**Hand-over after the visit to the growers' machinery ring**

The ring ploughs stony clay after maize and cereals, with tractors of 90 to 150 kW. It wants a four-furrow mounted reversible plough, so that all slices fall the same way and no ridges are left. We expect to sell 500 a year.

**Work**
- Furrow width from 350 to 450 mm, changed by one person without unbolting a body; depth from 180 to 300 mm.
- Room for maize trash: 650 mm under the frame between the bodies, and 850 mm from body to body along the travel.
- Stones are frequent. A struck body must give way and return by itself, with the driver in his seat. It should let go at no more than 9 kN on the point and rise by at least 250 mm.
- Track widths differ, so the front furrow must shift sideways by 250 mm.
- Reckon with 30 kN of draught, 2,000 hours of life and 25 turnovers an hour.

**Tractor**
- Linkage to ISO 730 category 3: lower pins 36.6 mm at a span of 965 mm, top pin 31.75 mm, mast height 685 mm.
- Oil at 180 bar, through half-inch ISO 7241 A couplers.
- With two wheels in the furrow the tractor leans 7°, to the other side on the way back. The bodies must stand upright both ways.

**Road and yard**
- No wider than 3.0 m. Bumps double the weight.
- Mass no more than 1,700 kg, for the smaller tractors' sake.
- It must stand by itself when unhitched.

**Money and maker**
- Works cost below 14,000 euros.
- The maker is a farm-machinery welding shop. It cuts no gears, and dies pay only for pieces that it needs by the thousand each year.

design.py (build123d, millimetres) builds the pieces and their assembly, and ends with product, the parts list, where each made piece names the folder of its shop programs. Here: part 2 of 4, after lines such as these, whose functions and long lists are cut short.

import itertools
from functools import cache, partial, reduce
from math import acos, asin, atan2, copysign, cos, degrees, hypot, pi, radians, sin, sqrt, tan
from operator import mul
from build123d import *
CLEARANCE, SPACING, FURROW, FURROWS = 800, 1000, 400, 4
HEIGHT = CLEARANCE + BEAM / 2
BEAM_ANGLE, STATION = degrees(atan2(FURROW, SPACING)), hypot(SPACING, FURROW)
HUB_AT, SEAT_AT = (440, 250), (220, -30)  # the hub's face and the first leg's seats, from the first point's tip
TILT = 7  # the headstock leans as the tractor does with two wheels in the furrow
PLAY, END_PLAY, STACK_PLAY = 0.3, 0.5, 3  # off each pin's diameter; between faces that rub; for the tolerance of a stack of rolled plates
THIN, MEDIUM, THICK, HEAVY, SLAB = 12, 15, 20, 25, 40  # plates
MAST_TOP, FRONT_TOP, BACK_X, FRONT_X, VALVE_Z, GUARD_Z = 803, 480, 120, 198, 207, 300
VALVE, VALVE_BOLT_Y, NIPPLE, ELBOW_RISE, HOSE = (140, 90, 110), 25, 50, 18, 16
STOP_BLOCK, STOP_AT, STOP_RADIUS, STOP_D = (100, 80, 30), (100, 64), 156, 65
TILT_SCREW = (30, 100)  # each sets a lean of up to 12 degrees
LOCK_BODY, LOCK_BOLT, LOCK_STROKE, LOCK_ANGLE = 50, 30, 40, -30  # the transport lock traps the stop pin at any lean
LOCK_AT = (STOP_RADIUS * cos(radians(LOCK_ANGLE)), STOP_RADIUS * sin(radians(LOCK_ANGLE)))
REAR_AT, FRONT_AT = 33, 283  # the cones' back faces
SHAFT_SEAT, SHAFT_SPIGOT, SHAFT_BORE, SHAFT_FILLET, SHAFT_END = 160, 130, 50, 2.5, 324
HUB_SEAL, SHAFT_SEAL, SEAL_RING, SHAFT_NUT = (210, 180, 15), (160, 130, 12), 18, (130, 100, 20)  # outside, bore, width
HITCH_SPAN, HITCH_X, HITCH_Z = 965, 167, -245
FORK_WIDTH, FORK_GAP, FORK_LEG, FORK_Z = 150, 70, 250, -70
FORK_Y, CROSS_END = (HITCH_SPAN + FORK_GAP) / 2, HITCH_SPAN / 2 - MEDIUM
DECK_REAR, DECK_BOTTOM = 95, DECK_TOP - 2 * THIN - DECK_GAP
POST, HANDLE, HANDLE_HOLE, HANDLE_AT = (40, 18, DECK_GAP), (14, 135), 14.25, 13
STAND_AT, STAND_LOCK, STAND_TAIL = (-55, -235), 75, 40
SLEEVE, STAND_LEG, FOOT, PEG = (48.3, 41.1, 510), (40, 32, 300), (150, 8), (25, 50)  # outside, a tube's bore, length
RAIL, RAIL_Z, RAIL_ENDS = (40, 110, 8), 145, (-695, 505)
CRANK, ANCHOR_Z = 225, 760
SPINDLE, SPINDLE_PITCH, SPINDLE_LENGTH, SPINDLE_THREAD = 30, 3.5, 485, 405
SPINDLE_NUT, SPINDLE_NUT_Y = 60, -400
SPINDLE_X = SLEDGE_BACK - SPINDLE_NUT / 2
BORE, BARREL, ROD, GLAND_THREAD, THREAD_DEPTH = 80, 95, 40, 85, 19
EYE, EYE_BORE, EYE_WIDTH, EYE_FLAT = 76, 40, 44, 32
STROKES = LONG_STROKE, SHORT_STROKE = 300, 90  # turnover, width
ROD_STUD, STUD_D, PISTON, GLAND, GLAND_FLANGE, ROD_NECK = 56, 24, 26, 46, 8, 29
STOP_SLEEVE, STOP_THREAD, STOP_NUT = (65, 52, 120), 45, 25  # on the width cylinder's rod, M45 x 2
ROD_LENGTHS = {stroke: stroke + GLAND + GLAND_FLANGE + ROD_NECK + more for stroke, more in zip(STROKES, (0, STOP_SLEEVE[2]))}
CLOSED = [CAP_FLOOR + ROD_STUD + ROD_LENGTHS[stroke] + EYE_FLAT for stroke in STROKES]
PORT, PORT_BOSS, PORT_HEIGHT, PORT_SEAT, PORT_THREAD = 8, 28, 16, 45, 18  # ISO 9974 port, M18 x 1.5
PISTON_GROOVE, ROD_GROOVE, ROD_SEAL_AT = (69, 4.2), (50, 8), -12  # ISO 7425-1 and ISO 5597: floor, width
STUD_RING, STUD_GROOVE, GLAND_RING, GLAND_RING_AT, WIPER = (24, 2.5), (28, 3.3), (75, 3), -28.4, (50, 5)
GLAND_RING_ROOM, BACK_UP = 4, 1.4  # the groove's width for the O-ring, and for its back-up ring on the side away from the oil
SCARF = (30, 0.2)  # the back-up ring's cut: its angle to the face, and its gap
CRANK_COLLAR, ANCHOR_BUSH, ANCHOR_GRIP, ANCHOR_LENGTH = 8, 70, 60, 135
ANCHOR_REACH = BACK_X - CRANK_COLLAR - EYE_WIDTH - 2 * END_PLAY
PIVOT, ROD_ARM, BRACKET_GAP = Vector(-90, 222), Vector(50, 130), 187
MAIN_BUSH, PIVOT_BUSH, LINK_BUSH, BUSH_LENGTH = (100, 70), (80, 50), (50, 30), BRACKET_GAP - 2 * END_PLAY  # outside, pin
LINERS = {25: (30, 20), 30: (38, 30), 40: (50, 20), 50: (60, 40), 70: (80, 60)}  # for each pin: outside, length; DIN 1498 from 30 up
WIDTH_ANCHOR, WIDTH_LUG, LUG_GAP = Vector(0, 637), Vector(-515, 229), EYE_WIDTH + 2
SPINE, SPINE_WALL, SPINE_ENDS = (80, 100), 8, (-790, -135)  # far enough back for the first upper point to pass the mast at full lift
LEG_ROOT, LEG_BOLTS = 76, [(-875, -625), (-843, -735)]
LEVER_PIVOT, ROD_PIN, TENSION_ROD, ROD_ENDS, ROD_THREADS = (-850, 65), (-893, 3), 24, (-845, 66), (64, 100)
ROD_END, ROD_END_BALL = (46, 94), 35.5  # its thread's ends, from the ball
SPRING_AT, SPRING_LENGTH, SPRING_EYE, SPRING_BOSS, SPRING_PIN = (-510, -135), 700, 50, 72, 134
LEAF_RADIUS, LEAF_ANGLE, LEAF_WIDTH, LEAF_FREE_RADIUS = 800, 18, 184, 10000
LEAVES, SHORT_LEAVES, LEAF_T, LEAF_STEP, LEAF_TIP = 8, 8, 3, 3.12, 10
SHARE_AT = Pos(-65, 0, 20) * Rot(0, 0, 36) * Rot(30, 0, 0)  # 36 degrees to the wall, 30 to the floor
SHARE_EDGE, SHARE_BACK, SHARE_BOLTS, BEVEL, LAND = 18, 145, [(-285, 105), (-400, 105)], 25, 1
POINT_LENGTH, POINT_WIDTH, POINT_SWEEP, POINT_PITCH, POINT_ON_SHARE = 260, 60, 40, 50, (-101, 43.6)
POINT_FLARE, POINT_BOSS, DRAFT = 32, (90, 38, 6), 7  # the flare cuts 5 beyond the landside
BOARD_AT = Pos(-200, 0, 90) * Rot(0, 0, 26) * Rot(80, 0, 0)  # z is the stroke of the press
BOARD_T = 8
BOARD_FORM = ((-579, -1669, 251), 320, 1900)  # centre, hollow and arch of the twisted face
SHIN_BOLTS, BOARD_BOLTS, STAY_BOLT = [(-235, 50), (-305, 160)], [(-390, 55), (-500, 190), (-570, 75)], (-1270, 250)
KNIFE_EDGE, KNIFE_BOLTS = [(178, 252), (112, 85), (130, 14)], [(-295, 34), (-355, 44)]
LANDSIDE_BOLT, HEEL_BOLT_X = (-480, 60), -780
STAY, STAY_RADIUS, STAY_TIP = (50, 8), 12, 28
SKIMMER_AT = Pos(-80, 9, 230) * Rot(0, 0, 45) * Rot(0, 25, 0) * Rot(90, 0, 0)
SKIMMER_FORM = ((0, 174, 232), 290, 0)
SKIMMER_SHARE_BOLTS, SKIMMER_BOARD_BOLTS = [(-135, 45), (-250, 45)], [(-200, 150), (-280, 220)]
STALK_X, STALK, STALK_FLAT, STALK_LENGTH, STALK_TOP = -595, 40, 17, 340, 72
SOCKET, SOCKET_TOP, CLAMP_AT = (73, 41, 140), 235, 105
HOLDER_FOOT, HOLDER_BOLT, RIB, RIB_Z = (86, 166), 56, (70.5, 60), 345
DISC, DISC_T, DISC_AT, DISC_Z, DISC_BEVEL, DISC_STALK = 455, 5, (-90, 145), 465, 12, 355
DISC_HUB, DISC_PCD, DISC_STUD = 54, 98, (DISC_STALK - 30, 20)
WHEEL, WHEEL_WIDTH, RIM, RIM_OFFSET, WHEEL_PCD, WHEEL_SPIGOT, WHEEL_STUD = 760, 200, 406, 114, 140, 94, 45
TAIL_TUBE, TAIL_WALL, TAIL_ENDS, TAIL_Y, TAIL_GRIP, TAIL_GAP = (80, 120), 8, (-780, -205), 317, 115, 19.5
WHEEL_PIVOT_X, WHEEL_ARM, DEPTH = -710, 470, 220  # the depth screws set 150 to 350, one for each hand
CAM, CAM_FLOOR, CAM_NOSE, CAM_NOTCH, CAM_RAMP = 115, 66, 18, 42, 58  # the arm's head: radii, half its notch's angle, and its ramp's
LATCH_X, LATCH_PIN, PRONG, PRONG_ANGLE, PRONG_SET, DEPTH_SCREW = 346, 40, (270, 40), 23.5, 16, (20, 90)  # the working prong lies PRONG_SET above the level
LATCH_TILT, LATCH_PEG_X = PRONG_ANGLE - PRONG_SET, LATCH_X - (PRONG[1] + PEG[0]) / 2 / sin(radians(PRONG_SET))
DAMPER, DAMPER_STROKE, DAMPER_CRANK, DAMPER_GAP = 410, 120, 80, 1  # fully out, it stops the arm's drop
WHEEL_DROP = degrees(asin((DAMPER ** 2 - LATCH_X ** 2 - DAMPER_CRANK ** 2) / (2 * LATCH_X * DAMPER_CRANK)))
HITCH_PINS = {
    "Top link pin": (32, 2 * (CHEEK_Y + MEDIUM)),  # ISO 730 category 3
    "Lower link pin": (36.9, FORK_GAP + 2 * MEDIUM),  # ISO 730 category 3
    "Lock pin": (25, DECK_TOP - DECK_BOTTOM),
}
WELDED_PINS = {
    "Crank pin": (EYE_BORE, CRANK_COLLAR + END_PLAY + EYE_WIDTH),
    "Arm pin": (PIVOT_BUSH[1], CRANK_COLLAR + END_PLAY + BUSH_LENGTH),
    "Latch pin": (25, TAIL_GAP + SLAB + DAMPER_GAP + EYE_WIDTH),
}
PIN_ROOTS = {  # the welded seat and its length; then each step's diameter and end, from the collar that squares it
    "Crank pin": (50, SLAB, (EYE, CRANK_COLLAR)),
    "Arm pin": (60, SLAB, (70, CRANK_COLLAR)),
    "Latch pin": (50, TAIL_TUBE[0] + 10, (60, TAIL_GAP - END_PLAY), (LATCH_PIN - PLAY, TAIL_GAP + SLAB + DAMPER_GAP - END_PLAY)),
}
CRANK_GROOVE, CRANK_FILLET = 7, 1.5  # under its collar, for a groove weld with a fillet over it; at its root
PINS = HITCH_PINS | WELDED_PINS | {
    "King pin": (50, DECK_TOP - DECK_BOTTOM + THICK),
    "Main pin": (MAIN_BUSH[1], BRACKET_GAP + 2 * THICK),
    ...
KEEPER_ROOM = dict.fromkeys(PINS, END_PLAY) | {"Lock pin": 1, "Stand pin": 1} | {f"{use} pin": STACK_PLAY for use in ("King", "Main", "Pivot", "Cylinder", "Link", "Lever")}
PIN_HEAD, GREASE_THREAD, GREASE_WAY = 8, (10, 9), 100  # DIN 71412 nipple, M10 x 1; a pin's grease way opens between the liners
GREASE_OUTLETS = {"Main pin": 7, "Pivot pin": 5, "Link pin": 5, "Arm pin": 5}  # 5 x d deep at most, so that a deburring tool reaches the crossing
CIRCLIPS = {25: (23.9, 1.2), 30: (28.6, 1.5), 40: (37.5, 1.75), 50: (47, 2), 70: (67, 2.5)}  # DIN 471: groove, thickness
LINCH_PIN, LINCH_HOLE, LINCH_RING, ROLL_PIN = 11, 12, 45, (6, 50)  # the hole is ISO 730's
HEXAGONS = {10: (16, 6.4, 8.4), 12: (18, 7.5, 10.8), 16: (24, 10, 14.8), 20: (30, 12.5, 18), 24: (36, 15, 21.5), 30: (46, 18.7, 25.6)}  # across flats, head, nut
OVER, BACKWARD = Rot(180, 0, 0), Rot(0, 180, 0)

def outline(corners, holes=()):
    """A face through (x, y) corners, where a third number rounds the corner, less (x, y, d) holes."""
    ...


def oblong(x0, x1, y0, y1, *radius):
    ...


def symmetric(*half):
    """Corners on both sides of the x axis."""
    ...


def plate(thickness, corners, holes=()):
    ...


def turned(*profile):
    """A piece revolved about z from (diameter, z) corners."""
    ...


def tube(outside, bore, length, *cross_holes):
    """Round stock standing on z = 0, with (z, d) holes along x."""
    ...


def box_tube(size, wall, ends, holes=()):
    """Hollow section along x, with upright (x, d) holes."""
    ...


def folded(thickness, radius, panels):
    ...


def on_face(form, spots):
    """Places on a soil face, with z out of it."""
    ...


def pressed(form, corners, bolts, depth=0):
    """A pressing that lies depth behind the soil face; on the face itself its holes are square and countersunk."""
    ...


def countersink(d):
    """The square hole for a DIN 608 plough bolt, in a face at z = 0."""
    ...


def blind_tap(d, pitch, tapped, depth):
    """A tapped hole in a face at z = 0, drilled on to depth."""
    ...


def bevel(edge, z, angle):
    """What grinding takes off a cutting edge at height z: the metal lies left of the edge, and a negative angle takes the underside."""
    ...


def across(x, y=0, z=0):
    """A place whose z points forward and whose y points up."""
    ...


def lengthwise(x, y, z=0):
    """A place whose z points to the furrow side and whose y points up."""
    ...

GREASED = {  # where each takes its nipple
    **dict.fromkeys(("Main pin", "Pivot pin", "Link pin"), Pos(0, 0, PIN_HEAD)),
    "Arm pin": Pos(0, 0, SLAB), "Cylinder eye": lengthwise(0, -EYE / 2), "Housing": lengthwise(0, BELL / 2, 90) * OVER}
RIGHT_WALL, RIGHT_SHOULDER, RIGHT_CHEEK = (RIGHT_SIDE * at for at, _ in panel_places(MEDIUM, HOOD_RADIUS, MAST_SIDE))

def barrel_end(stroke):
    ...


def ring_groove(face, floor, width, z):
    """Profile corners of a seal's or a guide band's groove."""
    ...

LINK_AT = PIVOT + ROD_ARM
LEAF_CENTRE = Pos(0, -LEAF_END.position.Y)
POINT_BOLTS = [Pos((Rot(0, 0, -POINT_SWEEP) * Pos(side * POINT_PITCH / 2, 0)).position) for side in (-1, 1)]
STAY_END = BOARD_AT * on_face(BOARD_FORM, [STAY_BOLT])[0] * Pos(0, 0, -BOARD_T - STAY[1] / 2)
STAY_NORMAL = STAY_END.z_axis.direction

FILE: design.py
HEEL_BOLT = (HEEL_BOLT_X, STAY_END.position.Z + (HEEL_BOLT_X - STAY_END.position.X) * STAY_NORMAL.Z / STAY_NORMAL.X)
STAY_AT = Plane((HEEL_BOLT[0], -THIN - STAY[1] / 2, HEEL_BOLT[1]), x_dir=(-STAY_NORMAL.Z, 0, STAY_NORMAL.X), z_dir=(0, -1, 0))


def flat(corners):
    """The blank of a soil part, with its face at z = 0."""
    return Pos(0, 0, -THIN / 2) * plate(THIN, corners)


def wearing_part(blank, bolts, *bevels):
    with BuildPart() as part:
        add(blank)
        with Locations(*bolts):
            add(countersink(12), mode=Mode.SUBTRACT)
        for ground in bevels:
            add(bevel(*ground), mode=Mode.SUBTRACT)
    return part.part


SHARE_BEVEL = ([(-560, SHARE_EDGE), (-135, SHARE_EDGE)], LAND - THIN, BEVEL)
SHARE_HOLES = [*[Pos(*at) for at in SHARE_BOLTS], *[Pos(*POINT_ON_SHARE) * at for at in POINT_BOLTS]]
POINT_HOLES = [at * Pos(0, 0, POINT_BOSS[2]) for at in POINT_BOLTS]
POINT_EDGE = POINT_LENGTH / 2 * sin(radians(POINT_SWEEP))
POINT_BEVELS = [([(0, side * POINT_EDGE), (-side * 200, side * POINT_EDGE)], LAND - THIN, BEVEL) for side in (-1, 1)]
KNIFE_BEVELS = [(edge, -LAND, -BEVEL) for edge in itertools.pairwise(KNIFE_EDGE)]
KNIFE_HOLES, LANDSIDE_HOLES = ([Pos(-x, z) for x, z in bolts] for bolts in (KNIFE_BOLTS, (LANDSIDE_BOLT, HEEL_BOLT)))


def make_share():
    return wearing_part(flat([(-18, 6), (-120, 6), (-135, SHARE_EDGE), (-522, SHARE_EDGE, 10), (-552, 48, 10), (-505, SHARE_BACK), (-183, SHARE_BACK)]), SHARE_HOLES, SHARE_BEVEL)


def point_forging():
    """Turned end for end when worn. Each tip flares toward the land, and a boss carries the bolts."""
    reach, half, slope = POINT_LENGTH / 2 * cos(radians(POINT_SWEEP)), POINT_WIDTH / 2 / sin(radians(POINT_SWEEP)), tan(radians(POINT_SWEEP))
    end = [(reach - half - 30 / slope, 30 - POINT_EDGE, 10), (reach + half - 62, -POINT_EDGE, 10), (reach + half + POINT_FLARE + 10, -POINT_EDGE, 3), (reach + half - 60 / slope, 60 - POINT_EDGE, 100)]
    with BuildPart() as part:
        with BuildSketch(Plane.XY.offset(-THIN)):
            add(outline([*end, *[(-x, -y, radius) for x, y, radius in end]]))
        extrude(amount=THIN, taper=DRAFT)
        with BuildSketch():
            RectangleRounded(*POINT_BOSS[:2], 6, rotation=-POINT_SWEEP)
        extrude(amount=POINT_BOSS[2], taper=2 * DRAFT)
        fillet(part.faces().filter_by(Plane.XY).sort_by(Axis.Z)[1].inner_wires()[0].edges(), 3)
    return part.part


def make_point():
    return wearing_part(point_forging(), POINT_HOLES, *POINT_BEVELS)


def make_knife():
    """Seen from the land side: x runs rearward."""
    return wearing_part(flat([*KNIFE_EDGE, (385, 14, 10), (385, 95, 10), (272, 140), (265, 252, 5)]), KNIFE_HOLES, *KNIFE_BEVELS)


def make_landside():
    """Seen from the land side; only its heel runs on the furrow floor."""
    return wearing_part(flat([(395, 14), (680, 14), (740, 0), (860, 0, 10), (860, 110, 20), (420, 110), (395, 95)]), LANDSIDE_HOLES)


@cache
def make_mouldboard():
    corners = [(-296, 4), (-402, 1), (-404, -8), (-610, -25, 2000), (-895, 0, 120), (-1425, 246, 8), (-1350, 318, 200), (-950, 392, 1700), (-620, 382, 900), (-393, 305)]
    return pressed(BOARD_FORM, corners, [*BOARD_BOLTS, STAY_BOLT])


@cache
def make_shin():
    return pressed(BOARD_FORM, [(-90, 10), (-295, 4), (-392, 305), (-240, 246, 5), (-212, 125, 250)], SHIN_BOLTS)


@cache
def make_frog_saddle():
    return pressed(BOARD_FORM, [(-116, 5), (-600, 0, 20), (-600, 130, 40), (-530, 222, 30), (-271, 200), (-225, 106, 400)], SHIN_BOLTS + BOARD_BOLTS, BOARD_T)


def make_frog_seat():
    return plate(THIN, [(-135, 82), (-435, 72, 15), (-435, 163), (-223, 156)], [(*at, 13.5) for at in SHARE_BOLTS])


def make_frog_side():
    corners = [(-225, 12), (-820, 22, 10), (-820, 100, 20), (-700, 120, 80), (-695, 295, 30), (-610, 295, 20), (-445, 197, 300), (-318, 87), (-225, 46)]
    return plate(THIN, corners, [*[(*at, 13.5) for at in (*KNIFE_BOLTS, LANDSIDE_BOLT, HEEL_BOLT)], *[(x + SEAT_AT[0], z + HEIGHT, 21) for x, z in LEG_BOLTS]])


def stay_panels():
    """A tab on the frog, and the strut that runs up to the mouldboard's back."""
    half, end = STAY[0] / 2, STAY_AT.to_local_coords(STAY_END.position)
    angle = acos(-STAY_NORMAL.Y)
    bend = (STAY_RADIUS + STAY[1] / 2) * tan(angle / 2)
    tab, strut = end.Y - end.Z / tan(angle) - bend, end.Z / sin(angle) - bend
    return [([(-half, -STAY_TIP, 12), (half, -STAY_TIP, 12), (half, tab), (-half, tab)], [(0, 0, 13.5)], degrees(angle)),
            ([(-half, 0), (half, 0), (half, strut + STAY_TIP, 20), (-half, strut + STAY_TIP, 20)], [(0, strut, 11)], 0)]


def make_stay():
    return folded(STAY[1], STAY_RADIUS, stay_panels())


# Skimmers, discs and wheel arm
SKIMMER_BEVEL = ([(-330, 0), (20, 0)], -LAND, -58)
ARM_HOLES = [((0, 0), PIN_ROOTS["Arm pin"][0]), ((-WHEEL_ARM, 0), WHEEL_STUD), ((0, DAMPER_CRANK), PINS["Damper pin"][0])]
PRONGS, DEPTH_TAP = [Rot(0, 0, side * PRONG_ANGLE) * across(PRONG[0]) for side in (-1, 1)], (DEPTH_SCREW[0], 2.5, 85, 95)

@cache
def make_skimmer_share():
    with BuildPart() as part:
        add(pressed(SKIMMER_FORM, [(0, 0, 2), (-95, 78), (-288, 74), (-315, 0, 3)], SKIMMER_SHARE_BOLTS))
        add(bevel(*SKIMMER_BEVEL), mode=Mode.SUBTRACT)
    return part.part


@cache
def make_skimmer_board():
    return pressed(SKIMMER_FORM, [(-96, 79), (-165, 180, 400), (-229, 336, 4), (-335, 272, 300), (-442, 150, 25), (-438, 118, 15), (-288, 75)], SKIMMER_BOARD_BOLTS)


@cache
def make_skimmer_saddle():
    corners = [(-95, 25, 10), (-275, 25, 10), (-278, 92, 20), (-355, 125, 20), (-382, 200, 20), (-310, 248, 20), (-235, 248, 20)]
    return pressed(SKIMMER_FORM, corners, SKIMMER_SHARE_BOLTS + SKIMMER_BOARD_BOLTS, BOARD_T)


def make_skimmer_rib():
    return plate(MEDIUM, oblong(0, RIB[0], -RIB[1] / 2, RIB[1] / 2))


def make_socket():
    with BuildPart() as part:
        add(tube(*SOCKET))
        with Locations(across(SOCKET[0] / 2, 0, CLAMP_AT)):
            Hole(16 / 2, SOCKET[0] / 2)
    return part.part


def make_holder_foot():
    x, y = (size / 2 for size in HOLDER_FOOT)
    return plate(THICK, oblong(-x, x, -y, y, 20), [(0, 0, 20), (0, -HOLDER_BOLT, 17.5), (0, HOLDER_BOLT, 17.5)])


def make_stalk(length, *tapped):
    """The clamp screws bear on its flat."""
    with BuildPart() as part:
        add(tube(STALK, 0, length, *tapped))
        split(bisect_by=Plane.YZ.offset(STALK_FLAT), keep=Keep.BOTTOM)
    return part.part


def make_disc():
    with BuildPart() as part:
        add(turned((40, 0), (DISC, 0), (DISC, LAND), (DISC - 2 * (DISC_T - LAND) / tan(radians(DISC_BEVEL)), DISC_T), (40, DISC_T)))
        with PolarLocations(DISC_PCD / 2, 4):
            Hole(13.5 / 2)
    return part.part


def make_tail():
    """Along x, from the wheel arm's pivot; its holes lie across."""
    holes = [(0, PIVOT_BUSH[0]), (LATCH_X, PIN_ROOTS["Latch pin"][0])]
    return box_tube(TAIL_TUBE[::-1], TAIL_WALL, [x - WHEEL_PIVOT_X for x in TAIL_ENDS], holes)


def make_tail_plate():
    return plate(THIN, oblong(-TAIL_GRIP, 0, -BRACKET_GAP / 2, BRACKET_GAP / 2))


def make_wheel_arm():
    """The ground presses a nose of its head against a depth screw; while the arm swings over, the rim or the ramp lifts that screw over the nose."""
    with BuildPart() as part:
        with BuildSketch():
            Circle(CAM)
            add(outline(symmetric((0, 0), (CAM, CAM * tan(radians(CAM_NOTCH))))), mode=Mode.SUBTRACT)
            with Locations(Rot(0, 0, -CAM_NOTCH - CAM_RAMP) * Pos((CAM - CAM_NOSE) * cos(radians(CAM_RAMP)) + CAM_NOSE, 0)):
                Rectangle(CAM, 2 * CAM, align=(Align.MIN, Align.CENTER), mode=Mode.SUBTRACT)
            Circle(CAM_FLOOR)
            with PolarLocations(CAM - CAM_NOSE, 2, -CAM_NOTCH, 4 * CAM_NOTCH):
                Circle(CAM_NOSE)
            add(outline(symmetric((0, 50), (-WHEEL_ARM - 42, 42, 40))))
        extrude(amount=SLAB / 2, both=True)
        for at, d in ARM_HOLES:
            with Locations(at):
                Hole(d / 2)
    return part.part


def make_depth_latch():
    """Whichever prong is uppermost falls onto the peg, and into the notch of the arm's head."""
    length, half = PRONG[0], PRONG[1] / 2
    prong = [tuple((Rot(0, 0, PRONG_ANGLE) * Pos(at)).position)[:2] for at in ((length, -half), (length, half), (60, half))]
    with BuildPart() as part:
        add(plate(SLAB, symmetric((half / sin(radians(PRONG_ANGLE)), 0, 8), *prong, (-42, 42, 40)), [(0, 0, LATCH_PIN)]))
        with Locations(*PRONGS):
            add(blind_tap(*DEPTH_TAP), mode=Mode.SUBTRACT)
    return part.part


# Pins


def keeper_z(name):
    return -PINS[name][1] - KEEPER_ROOM[name]


def linch_hole(name):
    return keeper_z(name) - LINCH_PIN / 2


def pin_profile(name):
    """A pin hangs from z = 0, and ends in a lead-in, mostly beyond a circlip's groove."""
    fit = PINS[name][0]
    d, z = fit - PLAY, keeper_z(name)
    head, high = round(d) + 10, 2 * HANDLE_AT if name == "Lower link pin" else PIN_HEAD
    top = [(0, high), (head - 4, high), (head, high - 2), (head, 0)]
    if name in WELDED_PINS:
        seat, length, *steps = PIN_ROOTS[name]
        top = [(0, length), (seat - 12, length), (seat - PLAY, length - 6), (seat - PLAY, 0)]
        for step, end in steps:
            top += [(step, top[-1][1]), (step, -end)]
    top += [(d, top[-1][1])]
    if name == "Crank pin":
        top[-3:] = [(EYE - 2 * CRANK_GROOVE, 0), (EYE, -CRANK_GROOVE), (EYE, -CRANK_COLLAR), (d, -CRANK_COLLAR, CRANK_FILLET)]
    if name in HITCH_PINS:
        return [*top, (d, z - 17), (d - 4, z - 20), (0, z - 20)]
    groove, width = CIRCLIPS[fit][0], CIRCLIPS[fit][1] + 0.1
    return [*top, (d, z), (groove, z), (groove, z - width), (d, z - width), (d, z - 7), (d - 4, z - 9), (0, z - 9)]


def make_pin(name):
    with BuildPart() as part:
        add(turned(*pin_profile(name)))
        if name in HITCH_PINS:
            with Locations(across(0, 0, linch_hole(name))):
                Hole(LINCH_HOLE / 2)
        if name == "Lower link pin":
            with Locations(across(0, 0, HANDLE_AT)):
                Hole(HANDLE_HOLE / 2)
        if name in GREASED:
            add(GREASED[name] * blind_tap(GREASE_THREAD[0], 1, GREASE_THREAD[1], GREASE_WAY), mode=Mode.SUBTRACT)
            with Locations(GREASED[name] * across(PINS[name][0] / 2, 0, 6 - GREASE_WAY)):
                Hole(GREASE_OUTLETS[name] / 2, PINS[name][0] / 2)
    return part.part


# Bought parts


def hexagon(flats, height):
    with BuildPart() as part:
        with BuildSketch():
            RegularPolygon(flats / 2, 6, major_radius=False)
        extrude(amount=height)
    return part.part


def make_bolt(d, length):
    with BuildPart() as part:
        add(hexagon(*HEXAGONS[d][:2]))
        add(tube(d, 0, -length))
    return part.part


def make_cap_screw(length):
    with BuildPart() as part:
        add(turned((0, 10), (16, 10), (16, 0), (10, 0), (10, -length), (0, -length)))
        add(Pos(0, 0, 10) * hexagon(8, -6), mode=Mode.SUBTRACT)
    return part.part


def make_nut(d, thin=False):
    flats, _, height = HEXAGONS[d]
    with BuildPart() as part:
        add(hexagon(flats, d / 2 if thin else height))
        Hole(d / 2)
    return part.part


def make_lock_nut(d):
    flats, _, height = HEXAGONS[d]
    with BuildPart() as part:
        add(make_nut(d))
        add(turned((d, height), (0.94 * flats, height), (0.8 * flats, height + 0.3 * d), (d, height + 0.3 * d)))
    return part.part


def make_plough_bolt(d, length):
    with BuildPart() as part:
        add(turned((0, 0), (2 * d, 0), (d, -d / 2), (d, -length), (0, -length)))
        Box(d, d, 0.75 * d, align=(Align.CENTER, Align.CENTER, Align.MAX))
    return part.part


def make_grease_nipple():
    with BuildPart() as part:
        add(turned((0, -5.5), (GREASE_THREAD[0], -5.5), (GREASE_THREAD[0], 0), (5, 0), (5, 6), (6.5, 8), (4, 10.5), (0, 10.5)))
        add(hexagon(11, 4))
    return part.part


def make_liner(pin):
    """The cylinders' liners are countersunk, to clear the crank pin's root."""
    outside, length = LINERS[pin][0] + 0.04, LINERS[pin][1]  # tight in an H7 bore
    mouth = [(pin + 2 * CRANK_FILLET, length), (pin, length - CRANK_FILLET)] if pin == EYE_BORE else [(pin, length)]
    return turned((pin, 0), (outside, 0), (outside, length), *mouth)


def make_roll_pin(d, length):
    return turned(*oblong(0.6 * d, d, -length / 2, length / 2))


def make_o_ring(bore, cord):
    with BuildPart() as part:
        Torus((bore + cord) / 2, cord / 2)
    return part.part


def make_back_up_ring():
    """It opens over the gland at its scarf, whose ends overlap in the groove."""
    with BuildPart() as part:
        add(tube(BORE, GLAND_RING[0], BACK_UP))
        with Locations(Pos(0, BORE / 2, BACK_UP / 2) * Rot(0, SCARF[0], 0)):
            Box(10, 10, SCARF[1], mode=Mode.SUBTRACT)
    return part.part


def make_piston_seal():
    """As it is before the barrel squeezes it."""
    return turned(*symmetric((PISTON_GROOVE[0], 1.9), (BORE - 2, 1.5), (BORE + 1.4, 1)))


def make_rod_seal():
    """Its lips face the oil, and stand 0.5 into rod and groove."""
    outside, half = ROD_GROOVE[0], ROD_GROOVE[1] / 2 - 0.35
    return turned((ROD + 0.5, half), (outside - 0.5, half), (outside + 1, -half), (outside - 2, -half), (ROD + 5, 0), (ROD + 2, -half), (ROD - 1, -half))


def make_band(outside, bore, width):
    with BuildPart() as part:
        add(turned(*oblong(bore, outside, 0.1 - width / 2, width / 2 - 0.1)))
        with Locations((0, bore / 2)):
            Box(2, 10, width, mode=Mode.SUBTRACT)
    return part.part


def make_circlip(fit):
    groove, thickness = CIRCLIPS[fit]
    with BuildPart() as part:
        with BuildSketch():
            Circle(0.58 * fit)
            with Locations((0.55 * fit, 0)):
                Rectangle(0.22 * fit, 0.36 * fit)
                Rectangle(0.3 * fit, 2, mode=Mode.SUBTRACT)
            Circle(groove / 2, mode=Mode.SUBTRACT)
        extrude(amount=thickness)
    return part.part


def make_linch_pin():
    """Its ring snaps over the end of the pin that it keeps, and catches behind it at z = 0."""
    with BuildPart() as part:
        add(Pos(0, 0, -6) * tube(LINCH_PIN, 0, LINCH_RING + 12))
        with Locations(Pos(0, 0, LINCH_RING - END_PLAY) * Rot(-10, 0, 0) * lengthwise(0, 1.5, -LINCH_RING / 2)):
            add(tube(LINCH_RING + 6, LINCH_RING, 3))
    return part.part


def make_ball(d, bore, width):
    with BuildPart() as part:
        Sphere(d / 2)
        Box(d, d, width, mode=Mode.INTERSECT)
        Hole(bore / 2)
    return part.part


def make_rod_end():  # ISO 12240-4
    floor, mouth = ROD_END
    with BuildPart() as part:
        Cylinder(32, 17)
        Box(floor, 32, 17, align=(Align.MIN, Align.CENTER, Align.CENTER))
        add(across(0) * turned((0, 24), (16, 24), (16, 38), (32, floor), (32, mouth), (TENSION_ROD, mouth), (TENSION_ROD, floor), (0, floor)))
        Sphere((ROD_END_BALL + 0.1) / 2, mode=Mode.SUBTRACT)
    return part.part


def make_detent_pin():
    return turned((0, -72), (16 - PLAY, -72), (16 - PLAY, 0), (28, 0), (28, 13), (22, 16), (0, 16))


def make_bearing_cone(bore, outside, width, _):
    return turned((bore, 3), (bore + 6, 0), (outside - 18, 0), (outside - 18 - width / 2, width), (bore, width))


def make_bearing_cup(_, outside, width, cup):
    race = outside - 17.9 - width / 2
    return turned((race + cup / 2, width - cup), (outside, width - cup), (outside, width), (race, width))


def make_shaft_nut():
    with BuildPart() as part:
        add(tube(*SHAFT_NUT))
        with PolarLocations(SHAFT_NUT[0] / 2, 4):
            Box(10, 12, 2 * SHAFT_NUT[2], mode=Mode.SUBTRACT)
    return part.part


def make_lock_body():
    bore = LOCK_BOLT + PLAY
    return turned((bore, -4), (LOCK_BODY, -4), (LOCK_BODY, 110), (bore, 110), *ring_groove(bore, 40, LOCK_STROKE + 10, 50)[::-1])


def make_lock_bolt():
    with BuildPart() as part:
        add(turned((0, -LOCK_STROKE), (LOCK_BOLT - 6, -LOCK_STROKE), (LOCK_BOLT, 5 - LOCK_STROKE), *ring_groove(LOCK_BOLT, 39, 10, 50 - LOCK_STROKE / 2), (LOCK_BOLT, 150), (0, 150)))
        add(across(-40, 0, 138) * tube(12, 0, 80))
    return part.part


def make_elbow():
    with BuildPart() as part:
        add(hexagon(24, 30))
        add(tube(PORT_THREAD, 0, -12))
        add(lengthwise(0, 0, ELBOW_RISE) * tube(20, 0, NIPPLE))
        add(Pos(0, 0, 24) * tube(PORT, 0, -40), mode=Mode.SUBTRACT)
        add(lengthwise(0, 0, ELBOW_RISE) * tube(PORT + 1, 0, NIPPLE), mode=Mode.SUBTRACT)
    return part.part


SUPPLY_PORTS = [lengthwise(-50, -VALVE[1] / 2, z) for z in (55, 85)]
TURNOVER_PORTS = [across(VALVE[0] / 2, y, 40) for y in (20, -20)]
FRAME_PORTS = [Pos(x, -27, VALVE[2]) for x in (-16, 16)]


def make_valve():
    with BuildPart() as part:
        Box(*VALVE, align=(Align.CENTER, Align.CENTER, Align.MIN))
        with Locations(*SUPPLY_PORTS, *TURNOVER_PORTS, *FRAME_PORTS):
            add(hexagon(24, 20))
            add(tube(20, 0, NIPPLE))
        with Locations(*[across(-VALVE[0] / 2, y, z) for y, z in ((20, 30), (20, 80), (-20, 55))]):  # cartridges
            add(hexagon(27, -14))
        with GridLocations(2 * VALVE_BOLT_Y, 0, 2, 1):
            Hole(11 / 2)
    return part.part


def make_coupler():  # ISO 7241 A, half inch
    with BuildPart() as part:
        add(turned((0, -25), (22, -25), (22, 25), (20.5, 25), (20.5, 34), (17, 36), (20.5, 38), (20.5, 50), (16, 54), (0, 54)))
        add(hexagon(27, 18))
    return part.part


def make_disc_hub():
    with BuildPart() as part:
        add(turned((0, 0), (120, 0), (120, 12), (76, 12), (70, DISC_HUB - 8), (36, DISC_HUB - 8), (36, 36), (50, 36), (50, 10), (0, 10)))
        with PolarLocations(DISC_PCD / 2, 4):
            Hole(12 / 2)
    return part.part


def make_disc_spindle():
    return turned((0, 10.1), (49.8, 10.1), (49.8, 35.9), (35.8, 35.9), (35.8, DISC_HUB), (20, DISC_HUB), (20, DISC_HUB + 32), (0, DISC_HUB + 32))


def make_wheel_spindle():
    flange = RIM_OFFSET - 3
    return turned((0, -SLAB - 38), (30, -SLAB - 38), (30, 3 - SLAB), (WHEEL_STUD - 0.1, 3 - SLAB), (WHEEL_STUD - 0.1, 0), (70, 0), (70, 25), (49.8, 25), (49.8, flange - 9.9), (63.8, flange - 9.9), (63.8, flange + 9.9), (0, flange + 9.9))


def make_wheel_hub():
    flange = RIM_OFFSET - 3
    with BuildPart() as part:
        add(turned((50, 26), (88, 26), (100, flange - 16), (180, flange - 16), (180, flange), (WHEEL_SPIGOT - 0.2, flange), (WHEEL_SPIGOT - 0.2, flange + 20), (60, flange + 40),
                   (0, flange + 40), (0, flange + 10), (64, flange + 10), (64, flange - 10), (50, flange - 10)))
        with PolarLocations(WHEEL_PCD / 2, 5):
            Hole(16 / 2)
    return part.part


def make_rim():
    with BuildPart() as part:
        add(turned(*symmetric((WHEEL_SPIGOT, 3), (RIM - 8, 3), (RIM - 8, 84), (RIM + 30, 84), (RIM + 30, 80), (RIM, 80))))
        with PolarLocations(WHEEL_PCD / 2, 5):
            Hole(17.5 / 2)
    return part.part


def damper_part(*profile):
    """Tube or rod, along z from its eye."""
    with BuildPart() as part:
        add(turned(*profile))
        with Locations(lengthwise(0, 0)):
            Cylinder(24, EYE_WIDTH)
            Hole(PINS["Damper pin"][0] / 2)
    return part.part


def make_damper_tube():
    return damper_part((0, 0), (40, 0), (40, 235), (16.2, 235), (16.2, 80 + DAMPER_STROKE), (32, 80 + DAMPER_STROKE), (32, 60), (0, 60))


def make_damper_rod():
    piston = 80 + DAMPER_STROKE - DAMPER
    return damper_part((0, 0), (16, 0), (16, piston), (31.8, piston), (31.8, piston - 20), (0, piston - 20))


def make_tyre():
    with BuildPart() as part:
        add(turned(*symmetric((WHEEL, 30), (WHEEL - 10, 60), (WHEEL - 40, 85), (WHEEL - 110, WHEEL_WIDTH / 2), (RIM + 130, WHEEL_WIDTH / 2), (RIM + 34, 80), (RIM, 80), (RIM, 65), (RIM + 130, 90), (WHEEL - 115, 88), (WHEEL - 70, 55))))
        for side in (-1, 1):  # tread
            with PolarLocations(WHEEL / 2, 18, start_angle=5 * side):
                with Locations(Pos(0, 0, side * 70) * Rot(side * 30, 0, 0)):
                    Box(50, 45, 130, mode=Mode.SUBTRACT)
    return part.part


def make_amber_reflector():
    with BuildPart() as part:
        with BuildSketch(LEAF_CENTRE * Rot(0, 0, 2.5) * across(0, -LEAF_RADIUS - (LEAF_T + 1) / 2)):
            Rectangle(1, 52)
        revolve(axis=LEAF_CENTRE.z_axis, revolution_arc=6.5)
    return part.part


# Where things lie


def flipped(place, plane=Plane.XY):
    """Where the mirror image of a piece lies, on the other side of that plane."""
    origin, x, z = (v - plane.z_dir * 2 * v.dot(plane.z_dir) for v in (place.position, place.x_axis.direction, place.z_axis.direction))
    return Plane(origin, x, z).location


def hands(*places):
    """These places, then their mirror images across the beam's middle plane."""
    return [*places, *map(flipped, places)]


def flats(place):
    """The same for a plate that is turned over to serve the other hand."""
    return [place, flipped(place) * OVER]


def sides(*places):
    """These places on the headstock's right, then on its left."""
    return [*places, *[flipped(place, Plane.XZ) for place in places]]


def pair(gap, thickness):
    return [Pos(0, 0, side * (gap + thickness) / 2) for side in (-1, 1)]


def strut(base, tip, pin_axis):
    """Places of both eyes, with z from the first to the second and y along their pins."""
    way = tip.position - base.position
    at = Plane(base.position, Vector(pin_axis).cross(way), way).location
    return at, at * Pos(0, 0, way.length)


def liners(hosts, pin, length):
    """One flush with each end of these bushes or eyes."""
    return [host * side * Pos(0, 0, length / 2 - LINERS[pin][1]) for host in hosts for side in (Location(), OVER)]


def tilt_screw(shoulder):
    """Its tip meets the stop pin at that side's end of the turnover."""
    stop = AXIS * Pos(0, copysign(STOP_RADIUS, shoulder.position.Y), 0)
    return shoulder * Pos(*STOP_AT, Plane(HEAD * shoulder).to_local_coords(stop.position).Z + STOP_D / 2 + TILT_SCREW[1])


AXIS = Pos(*HUB_AT, HEIGHT)
HEAD = AXIS * Rot(TILT, 0, 0)
SHOULDERS = [RIGHT_SHOULDER, flipped(RIGHT_SHOULDER, Plane.XZ) * Pos(0, -2 * STOP_AT[1])]

FORKS = [Pos(HITCH_X, side * FORK_Y, FORK_Z) * Rot(0, 0, 90 - 90 * side) for side in (-1, 1)]
STAND_PIVOT = HEAD * across(DECK_REAR - MEDIUM, *STAND_AT)
STAND = HEAD * Pos(DECK_REAR - MEDIUM - END_PLAY - SLEEVE[0] / 2, STAND_AT[0], STAND_AT[1] + STAND_TAIL) * OVER
SPINDLE_AT = AXIS * Pos(SPINDLE_X, RAIL_ENDS[0], 0) * Rot(-90, 0, 0)
UNITS = [Pos(SEAT_AT[0] - SPACING * k, SEAT_AT[1] + FURROW * k, HEIGHT) for k in range(FURROWS)]
FIRST, LAST, PACKS = UNITS[0], UNITS[-1], [unit * Pos(*SPRING_AT) for unit in UNITS]
BEAM_AT, PARALLEL_AT = (FIRST * Pos(at) * Rot(0, 0, -BEAM_ANGLE) for at in (PIVOT, LINK_AT))
SPRING_PINS = [Pos(SPRING_AT[0] + side * SPRING_LENGTH / 2, SPRING_AT[1]) * Rot(0, 0, 90 - side * (90 - LEAF_ANGLE)) for side in (1, -1)]
BODY = Pos(-SEAT_AT[0], -SEAT_AT[1], -HEIGHT)
SHARE, BOARD, SKIMMER = BODY * SHARE_AT, BODY * BOARD_AT, BODY * SKIMMER_AT
POINT = SHARE * Pos(*POINT_ON_SHARE, THIN)
LAND_SIDE = BODY * lengthwise(0, THIN) * BACKWARD
SHARE_SCREWS, POINT_SCREWS = [*[SHARE * Pos(*at) for at in SHARE_BOLTS], LAND_SIDE * LANDSIDE_HOLES[0]], [POINT * at for at in POINT_HOLES]
KNIFE_SCREWS, HEEL_SCREW = [LAND_SIDE * at for at in KNIFE_HOLES], LAND_SIDE * LANDSIDE_HOLES[1]
BOARD_SCREWS = [BOARD * at for at in on_face(BOARD_FORM, [*SHIN_BOLTS, *BOARD_BOLTS, STAY_BOLT])]
SKIMMER_SCREWS = [SKIMMER * at for at in on_face(SKIMMER_FORM, SKIMMER_SHARE_BOLTS + SKIMMER_BOARD_BOLTS)]
STALK_AT = Pos(STALK_X, 0) * BACKWARD
CLAMPED = Pos((STALK - SOCKET[1]) / 2, 0)  # a stalk lies against its socket's far wall
DISC_STALK_AT = Pos(*DISC_AT) * Rot(0, 0, 90) * BACKWARD
HOLDERS = [unit * at for unit in UNITS for at in hands(STALK_AT * Pos(0, 0, SPINE[1] / 2))] + [LAST * at for at in hands(DISC_STALK_AT * Pos(0, 0, BRACKET_GAP / 2 + THICK))]
DISC_HUBS = [LAST * at for at in hands(DISC_STALK_AT * CLAMPED * across(STALK_FLAT + DISC_HUB, 0, DISC_Z) * OVER)]
TAIL = LAST * lengthwise(WHEEL_PIVOT_X, TAIL_Y)
ARM_AT = TAIL * Pos(0, 0, -TAIL_GAP - SLAB / 2) * Rot(0, 0, WHEEL_DROP)
LATCH_AT = TAIL * Pos(LATCH_X, 0, -TAIL_GAP - SLAB / 2) * Rot(0, 0, 180 + LATCH_TILT)
WHEEL_AT = ARM_AT * Pos(-WHEEL_ARM, 0, -SLAB / 2) * OVER
DAMPER_BASE, DAMPER_TIP = strut(*[at * Pos(0, 0, -(SLAB + EYE_WIDTH) / 2 - DAMPER_GAP) for at in (LATCH_AT, ARM_AT * Pos(0, DAMPER_CRANK))], (0, 1, 0))
ANCHOR, CRANK_AT, LOCK = HEAD * across(BACK_X, 0, ANCHOR_Z) * OVER, AXIS * across(0, -CRANK), HEAD * across(BACK_X, *LOCK_AT)
ANCHOR_EYE, CRANK_EYE = (at * Pos(0, 0, collar + END_PLAY + EYE_WIDTH / 2) for at, collar in ((ANCHOR, ANCHOR_REACH), (CRANK_AT, CRANK_COLLAR)))
BASES, TIPS = zip(strut(ANCHOR_EYE, CRANK_EYE, (1, 0, 0)), strut(FIRST * Pos(WIDTH_ANCHOR), BEAM_AT * Pos(WIDTH_LUG), (0, 0, -1)))
GLANDS = [base * Pos(0, 0, barrel_end(stroke)) for base, stroke in zip(BASES, STROKES)]
PISTONS = [tip * Pos(0, 0, -EYE_FLAT - ROD_LENGTHS[stroke]) for tip, stroke in zip(TIPS, STROKES)]
RODS_OUT = [(tip.position - base.position).length - closed for base, tip, closed in zip(BASES, TIPS, CLOSED)]
ELBOW_TURNS = [Rot(0, 0, angle) for angle in (150, 20, -20, -20)]
COUPLERS = [HEAD * Plane((75, -115, z), z_dir=(-1, -0.1, 0.38)).location for z in (659, 703)]
placed = {}


def copies(name, piece, *frames):
    """The piece at every place that these frames give, outermost first; a frame is one place or a list of them."""
    places = [reduce(mul, chain) for chain in itertools.product(*[[frame] if isinstance(frame, Location) else frame for frame in frames])]
    placed.update({f"{name}-{k + 1}": place for k, place in enumerate(places)})
    return [place * piece for place in places]


def every(*names):
    return [copy for name in names for copy in placed if copy.rpartition("-")[0] == name]


def places(*names):
    return [placed[copy] for copy in every(*names)]


def pins_of(keeper):
    return every(*[name for name, (fit, _) in PINS.items() if keeper == ("Linch pin" if name in HITCH_PINS else f"Circlip {fit}")])


def keeper_place(pin):
    name = pin.rpartition("-")[0]
    return placed[pin] * (across(-PINS[name][0] / 2, 0, linch_hole(name)) if name in HITCH_PINS else Pos(0, 0, keeper_z(name)) * OVER)


# What things are made of
S355, S700, ALLOY, CASE_STEEL = "structural steel S355", "structural steel S700MC", "alloy steel 42CrMo4", "case-hardening steel 16MnCr5"  # alloy bar is bought quenched and tempered
RED, GREEN, ZINC = "#d92b1f paint", "#0a9a64 paint", "zinc steel"


def handed(*names):
    return [f"{hand} {name}" for name in names for hand in ("Right", "Left")]


BARRELS, PISTON_RODS = ([f"{size} {piece}" for size in ("Long", "Short")] for piece in ("barrel", "piston rod"))
STOCK = {
    (S355, RED): [
        *handed("mast side", "frog saddle"), "Mast back", "Mast bridge", "Valve plate", "Valve guard", "Bulkhead", "Housing", "Stop block", "Anchor bush",
        "Deck", "Deck lug", "Deck post", "King pin pad", "Cross beam", "Fork", "Fork rib", "Stand plate", "Stand peg", "Stand sleeve", "Stand leg", "Stand foot",
        "Hub plate", "Rail", "Carrier web", "Carrier end", "Gib", "Spindle", "Handle boss", "Tommy bar",
        "Sledge plate", "Spindle nut", "Sledge lug", "Sledge arm", "Bracket plate", "Rear bracket plate", "Bracket web", "Twist post", "Tail", "Tail plate", "Latch peg",
        "Beam lug", "Main bush", "Pivot bush", "Parallel rod", "Link bush", "Spine", "Seat plate", "Claw", "Spring lug", "Lever lug", "Lever", "Lever spacer", "Frog side", "Frog seat", "Stay", "Stop rib"],
    (S355, GREEN): [*handed("skimmer saddle"), "Skimmer rib", "Socket", "Holder foot", "Wheel arm", "Depth latch", *BARRELS, "Cylinder cap", "Cylinder eye", "Port boss"],
    (S355, ZINC): ["Pin handle", "Spindle collar", "Stop sleeve"],
    (S355, "chrome"): [*PISTON_RODS, "Seal ring"],
    (S700, RED): ["Beam", "Beam doubler"],
    (ALLOY, RED): [*handed("share", "point"), "Shaft", "Stop pin", "Seat", "Crank pin", "Latch pin", "Leg"],
    (ALLOY, GREEN): [*handed("knife"), "Spring pin", "Skimmer stalk", "Disc stalk", "Arm pin"],
    (ALLOY, ZINC): [*[name for name in PINS if name not in WELDED_PINS], "Tension rod", "Trunnion"],
    (CASE_STEEL, RED): handed("mouldboard", "shin"),
    (CASE_STEEL, GREEN): handed("skimmer board", "skimmer share"),
    ("wear steel 450 HB", RED): handed("landside"),
    ("wear steel 450 HB", GREEN): ["Disc"],
    ("spring steel", GREEN): ["Long leaf", "Short leaf"],
    ("ductile iron", GREEN): ["Gland"],
    ("ductile iron", "cast iron"): ["Piston"],
}
MADE = {name: {"folder": name.lower().replace(" ", "_"), "material": material, "finish": finish} for (material, finish), names in STOCK.items() for name in names}
PLOUGH_BOLTS = {"Share bolt": (12, 40), "Knife bolt": (12, 40), "Point bolt": (12, 50), "Heel bolt": (12, 50), "Board bolt": (10, 30), "Skimmer bolt": (10, 30)}
SQUARE_NECKED = {name: f"square-neck plough bolt DIN 608, M{d} x {length}, 10.9" for name, (d, length) in PLOUGH_BOLTS.items()}
BOUGHT = {  # screws are class 8.8 unless named otherwise; those in tapped holes go in with thread-locking compound
    ZINC: {
        "Tilt screw": "hexagon head screw M30 x 100", "Tilt lock nut": "thin hexagon nut M30", "Valve bolt": "ISO4762 M10x130", "Gib bolt": "ISO4017 M16x70 10.9",
        "Centre bolt": "ISO4017 M10x65", "Centre nut": "ISO7040 M10", "Preload nut": "ISO7040 M24", "Piston nut": "ISO7040 M24", "Set screw": "set screw M8 x 12 with brass tip",
        "Leg bolt": "ISO4017 M20x80", "Leg nut": "ISO7040 M20", "Disc bolt": "ISO4017 M12x20", "Foot bolt": "ISO4017 M16x40",
        "Depth screw": "ISO4017 M20x90 10.9", "Depth nut": "ISO4035 M20", "Wheel bolt": "ISO4017 M16x25 10.9", "Wheel nut": "nylon-insert nut M30",
        "Jam nut": "ISO4032 M24", "Pin screw": "ISO4762 M10x12", "Rod end nut": "ISO4035 M24x2", "Lower link ball": "lower link ball, category 3", "Linch pin": "linch pin 11 mm with spring ring",
        "Detent pin": "ball detent pin 16 x 64", "Elbow": "adjustable hydraulic elbow M18 x 1.5, 315 bar", "Coupler": "hydraulic hose plug ISO 7241 A, half inch",
        "Grease nipple": "grease nipple DIN 71412 A, M10 x 1", **dict.fromkeys(("Lock body", "Lock bolt"), "weld-in spring bolt, hardened 30 mm pin, 40 stroke, with hold-open notch"),
        "Valve": "plough turnover valve with frame alignment sequence, 250 bar, pilot checks, and relief of the turnover push at 100 bar"},
    RED: {
        "Hood bolt": "ISO4017 M20x40 with pre-applied thread lock", "Inner gib bolt": "ISO4017 M16x70 10.9", "Deck bolt": "ISO4017 M16x100", "Deck nut": "ISO7040 M16", "Stand bolt": "ISO4017 M12x65", "Stand nut": "ISO7040 M12",
        **{name: sold_as for name, sold_as in SQUARE_NECKED.items() if name != "Skimmer bolt"},
        "Board nut": "ISO7040 M10", **dict.fromkeys(("Share nut", "Knife nut", "Point nut", "Heel nut"), "ISO7040 M12")},
    GREEN: {
        "Clamp screw": "ISO4017 M16x35", "Clamp nut": "ISO4035 M16", "Holder bolt": "ISO4017 M16x160", "Holder nut": "ISO7040 M16", "Skimmer bolt": SQUARE_NECKED["Skimmer bolt"], "Skimmer nut": "ISO7040 M10",
        **dict.fromkeys(("Disc hub", "Disc spindle"), "sealed disc hub unit, 4 x M12 on 98, M20 stud"),
        **dict.fromkeys(("Wheel hub", "Wheel spindle"), "stub axle with sealed taper roller hub, 1500 kg, 5 x M16 on 140")},
    "blackened steel": {
        "Roll pin": "spring dowel ISO 8752, 6 x 50", "Shaft nut": "bearing lock nut with locking insert KMK 20, M100 x 2",
        **dict.fromkeys(("Damper tube", "Damper rod"), "hydraulic damper, 290 to 410 between 25 eyes"),
        **{f"Circlip {fit}": f"circlip DIN 471, {fit} x {size[1]}" for fit, size in CIRCLIPS.items()},
        **{f"Liner {pin}": f"{'hardened steel bush DIN 1498' if pin > 25 else 'self-lubricating plain bearing'}, {pin} x {outside} x {length}{', countersunk' * (pin == EYE_BORE)}" for pin, (outside, length) in LINERS.items()}},
    "steel": {
        **{f"{end} {ring}": f"{ring} of taper roller bearing {number}" for end, number in (("Rear", "32028 X"), ("Front", "33021")) for ring in ("cone", "cup")},
        **dict.fromkeys(("Thrust cage", "Thrust race"), "needle thrust bearing AXK 3047 with its washers, 30 x 47 x 4"),
        **dict.fromkeys(("Rod end", "Rod end ball"), "heavy rod end bearing, self-lubricating, bore 25, M24 x 2, 140 kN")},
    "black rubber": {
        "Piston seal": "double-acting piston seal ISO 7425-1, 80 x 69 x 4.2, 400 bar, polyurethane on rubber NBR", "Rod seal": "U-cup rod seal ISO 5597, 40 x 50 x 7.3, 400 bar, polyurethane rubber",
        "Stud seal": "ORING 24x2.5", "Gland seal": "ORING 75x3", "Thrust seal": "ORING 47x4.5", "Wiper": "rod wiper 40 x 50 x 5, rubber NBR",
        "Shaft seal": "shaft seal 130 x 160 x 12, rubber FKM",  # it holds grease, and faces the daylight
        "Hub seal": "hub seal with outer lip 180 x 210 x 15, rubber NBR", "Tyre": "implement wheel 7.00-16, 5 holes on 140"},
    "black plastic": {"Piston band": "split guide ring 80 x 77 x 5.4", "Rod band": "split guide ring 40 x 43 x 9.5"},
    "white paint": {"Rim": "implement wheel 7.00-16, 5 holes on 140"},
    "white plastic": {"White reflector": "self-adhesive round reflector 84", "Back-up ring": "scarf-cut back-up ring 75 x 80 x 1.4, PTFE"},
    "#e08a10 plastic": {"Amber reflector": "self-adhesive reflective foil 110 x 52"},
}


def thread(male, d, pitch, start, end, at=(0, 0)):
    return {"male": male, "d": d, "pitch": pitch, "from": [*at, start], "to": [*at, end]}


PISTON_THREAD = thread(True, STUD_D, 3, -ROD_STUD, 4 - PISTON)
THREADS = {
    "Tilt screw": [thread(True, TILT_SCREW[0], SPINDLE_PITCH, 0, -TILT_SCREW[1])],
    "Tilt lock nut": [thread(False, TILT_SCREW[0], SPINDLE_PITCH, 0, HEXAGONS[30][2])],
    **{name: [thread(True, d, {10: 1.5, 12: 1.75}[d], -d, -length)] for name, (d, length) in PLOUGH_BOLTS.items()},
    "Grease nipple": [thread(True, GREASE_THREAD[0], 1, 0, -5.5)],
    "Set screw": [thread(True, 8, 1.25, 0, -12)],
    "Wheel spindle": [thread(True, 30, SPINDLE_PITCH, 1 - SLAB, -SLAB - 38)],
    "Wheel nut": [thread(False, 30, SPINDLE_PITCH, 0, HEXAGONS[30][2])],
    "Wheel hub": [thread(False, 16, 2, RIM_OFFSET - 3, RIM_OFFSET - 19, tuple(at.position)[:2]) for at in PolarLocations(WHEEL_PCD / 2, 5)],
    "Elbow": [thread(True, PORT_THREAD, 1.5, 0, -12)],
    "Disc spindle": [thread(True, DISC_STUD[1], 2.5, DISC_HUB, DISC_HUB + 32)],
    "Disc hub": [thread(False, 12, 1.75, 0, 12, tuple(at.position)[:2]) for at in PolarLocations(DISC_PCD / 2, 4)],
    "Rod end": [thread(False, TENSION_ROD, 2, 0, 0) | {"from": [ROD_END[1], 0, 0], "to": [ROD_END[0], 0, 0]}],
    "Tension rod": [thread(True, TENSION_ROD, 2, 0, ROD_THREADS[0]), thread(True, TENSION_ROD, 3, ROD_ENDS[1] - ROD_ENDS[0], ROD_ENDS[1] - ROD_ENDS[0] - ROD_THREADS[1])],
    "Stop block": [thread(False, TILT_SCREW[0], SPINDLE_PITCH, STOP_BLOCK[2] / 2, -STOP_BLOCK[2] / 2)],
    "Port boss": [thread(False, PORT_THREAD, 1.5, PORT_HEIGHT, 0)],
    "Shaft": [thread(True, SHAFT_NUT[1], 2, SHAFT_END, FRONT_AT + SEAL_RING + 3)],
    "Shaft nut": [thread(False, SHAFT_NUT[1], 2, SHAFT_NUT[2], 0)],
    "Spindle": [thread(True, SPINDLE, SPINDLE_PITCH, SPINDLE_LENGTH, SPINDLE_LENGTH - SPINDLE_THREAD)],
    "Spindle nut": [thread(False, SPINDLE, SPINDLE_PITCH, SPINDLE_NUT / 2, -SPINDLE_NUT / 2)],
    "Long piston rod": [PISTON_THREAD],
    "Short piston rod": [PISTON_THREAD, thread(True, STOP_THREAD, 2, ROD_LENGTHS[SHORT_STROKE] - ROD_NECK, SHORT_STROKE + GLAND + GLAND_FLANGE + 4)],
    "Stop sleeve": [thread(False, STOP_THREAD, 2, STOP_SLEEVE[2], STOP_SLEEVE[2] - STOP_NUT)],
    "Gland": [thread(True, GLAND_THREAD, 2, -18, -4)],
    **{name: [thread(False, GLAND_THREAD, 2, barrel_end(stroke), barrel_end(stroke) - THREAD_DEPTH)] for name, stroke in zip(BARRELS, STROKES)},
}
PIECES = MADE | {name: {"bought": sold_as, "finish": finish} for finish, parts in BOUGHT.items() for name, sold_as in parts.items()}
for fit in CIRCLIPS:
    PIECES[f"Circlip {fit}"] |= {"material": "spring steel", "flexible": True}
for name in ("Piston band", "Rod band"):
    PIECES[name] |= {"material": "acetal (POM)", "flexible": True}
PIECES["Back-up ring"] |= {"material": "PTFE", "flexible": True}
for name, threads in THREADS.items():
    PIECES[name]["threads"] = threads

# How things go together
X, Y, Z = Vector(1, 0, 0), Vector(0, 1, 0), Vector(0, 0, 1)
joins = []


def nth(k, count, *names):
    """Of each name's copies, those that belong to the kth of so many like assemblies."""
    return [copy for found in map(every, names) for copy in found[k * len(found) // count:(k + 1) * len(found) // count]]


def fittings():
    """Pairs of a copy and the keeper or grease nipple that it carries."""
    hosts = {keeper: pins_of(keeper) for keeper in ("Linch pin", *[f"Circlip {fit}" for fit in CIRCLIPS])} | {"Grease nipple": every(*GREASED)}
    return [found for name, carriers in hosts.items() for found in zip(carriers, every(name))]


def kept(*names):
    """These copies, and what they carry."""
    return [*names, *[fitting for host, fitting in fittings() if host in names]]


def put(names, *moves):
    """Steps that bring copies in; the moves lead out from each one's place, along its own axes."""
    steps = {}
    for name in names:
        path = tuple(tuple(round(v, 3) for v in (placed[name] * Pos(move)).position - placed[name].position) for move in moves or [60 * Z])
        way = {"path": path} if path[1:] else {"from": path[0], "travel": hypot(*path[0])}
        steps.setdefault(path, {"put": [], **way})["put"].append(name)
    return list(steps.values())


def pinned(*pins):
    return [step for pin in pins for step in put([pin], (PINS[pin.rpartition("-")[0]][1] + 25) * Z)] + clipped(*pins)


def clipped(*hosts):
    return [step for fitting in kept(*hosts)[len(hosts):] for step in put([fitting], (60 if "Linch" in fitting else 10) * Z)]


def bolted(bolts, nuts, length=50):
    return put(bolts, length * Z) + put(nuts, 30 * Z)


def aside(name, steps, *moves):
    """A group that is built on the bench, and then brought in along the axes of its first piece."""
    placed[f"@{name}"] = placed[next(step for step in steps if "put" in step)["put"][0]]
    return [{"group": name, "steps": steps}, *put([f"@{name}"], *moves)]


def welded(names, onto, *moves):
    joins.extend([name, other, "weld"] for name in names for other in onto)  # MAG fillet welds
    return put(names, *moves)


def pressed_in(names, hosts, *moves):
    """The hosts take equal shares of these copies."""
    joins.extend([name, hosts[k * len(hosts) // len(names)], "press"] for k, name in enumerate(names))
    return put(names, *moves)


def weldment(first, *added):
    """Each (copies, move) is welded to the first copies."""
    return put(first) + [step for names, move in added for step in welded(names, first, move)]

def headstock_steps():
    (right, left_side), (upper, lower), webs = every(*handed("mast side")), every("Deck"), every("Bulkhead", "Valve plate", "Mast back", "Mast bridge")
    ribs = [step for rib, fork in zip(every("Fork rib"), every("Fork")) for step in welded([rib], ["Cross beam-1", fork], 200 * Y)]
    mast = [*weldment([right], (webs, 100 * X), (["Stop block-1"], 60 * Z)), *welded(["Anchor bush-1"], webs[3:], 150 * Z), *welded(["Housing-1"], webs[:4] + [right], -250 * Z),
            *welded([left_side], webs + ["Housing-1"]), *welded(["Stop block-2"], [left_side]), *welded(["Valve guard-1"], ["Valve plate-1"], 60 * Y),
            *put(["Lock body-1", "Lock bolt-1"], 170 * Z)]
    joins.extend(["Lock body-1", bulkhead, "weld"] for bulkhead in webs[:2])
    return [
        *aside("lower deck", weldment([lower], (every("King pin pad", "Stand plate"), -60 * Z)) + welded(every("Stand peg"), ["Stand plate-1"])),
        *aside("cross beam", weldment(["Cross beam-1"], (every("Fork"), 150 * Z)) + ribs), *put(every("Deck post")),
        *aside("upper deck", weldment([upper], (every("Deck lug"), 60 * Y))),
        *bolted(every("Deck bolt"), every("Deck nut"), 110), *pinned(*every("King pin", "Lock pin")),
        *aside("mast", mast, 200 * Y), *put(every("Hood bolt", "Tilt lock nut", "White reflector")), *put(["Valve-1"], 200 * X), *put(every("Tilt screw", "Valve bolt"), 140 * Z),
        *pinned("Top link pin-1"), *put(every("Lower link ball"), 120 * X),
        *[step for pin, handle in zip(every("Lower link pin"), every("Pin handle")) for step in aside(pin, weldment([pin], ([handle], 60 * Z)), 130 * Z) + clipped(pin)],
        *put(["Stand sleeve-1"], -60 * X), *pinned("Stand pin-1"), *put(["Detent pin-1"], 80 * Z),
        *aside("stand leg", weldment(["Stand leg-1"], (["Stand foot-1"], 60 * Z)), 210 * Z), *bolted(["Stand bolt-1"], ["Stand nut-1"], 70),
        *pressed_in(every("Rear cup", "Front cup"), ["Housing-1"], -80 * Z), *clipped("Housing-1")]
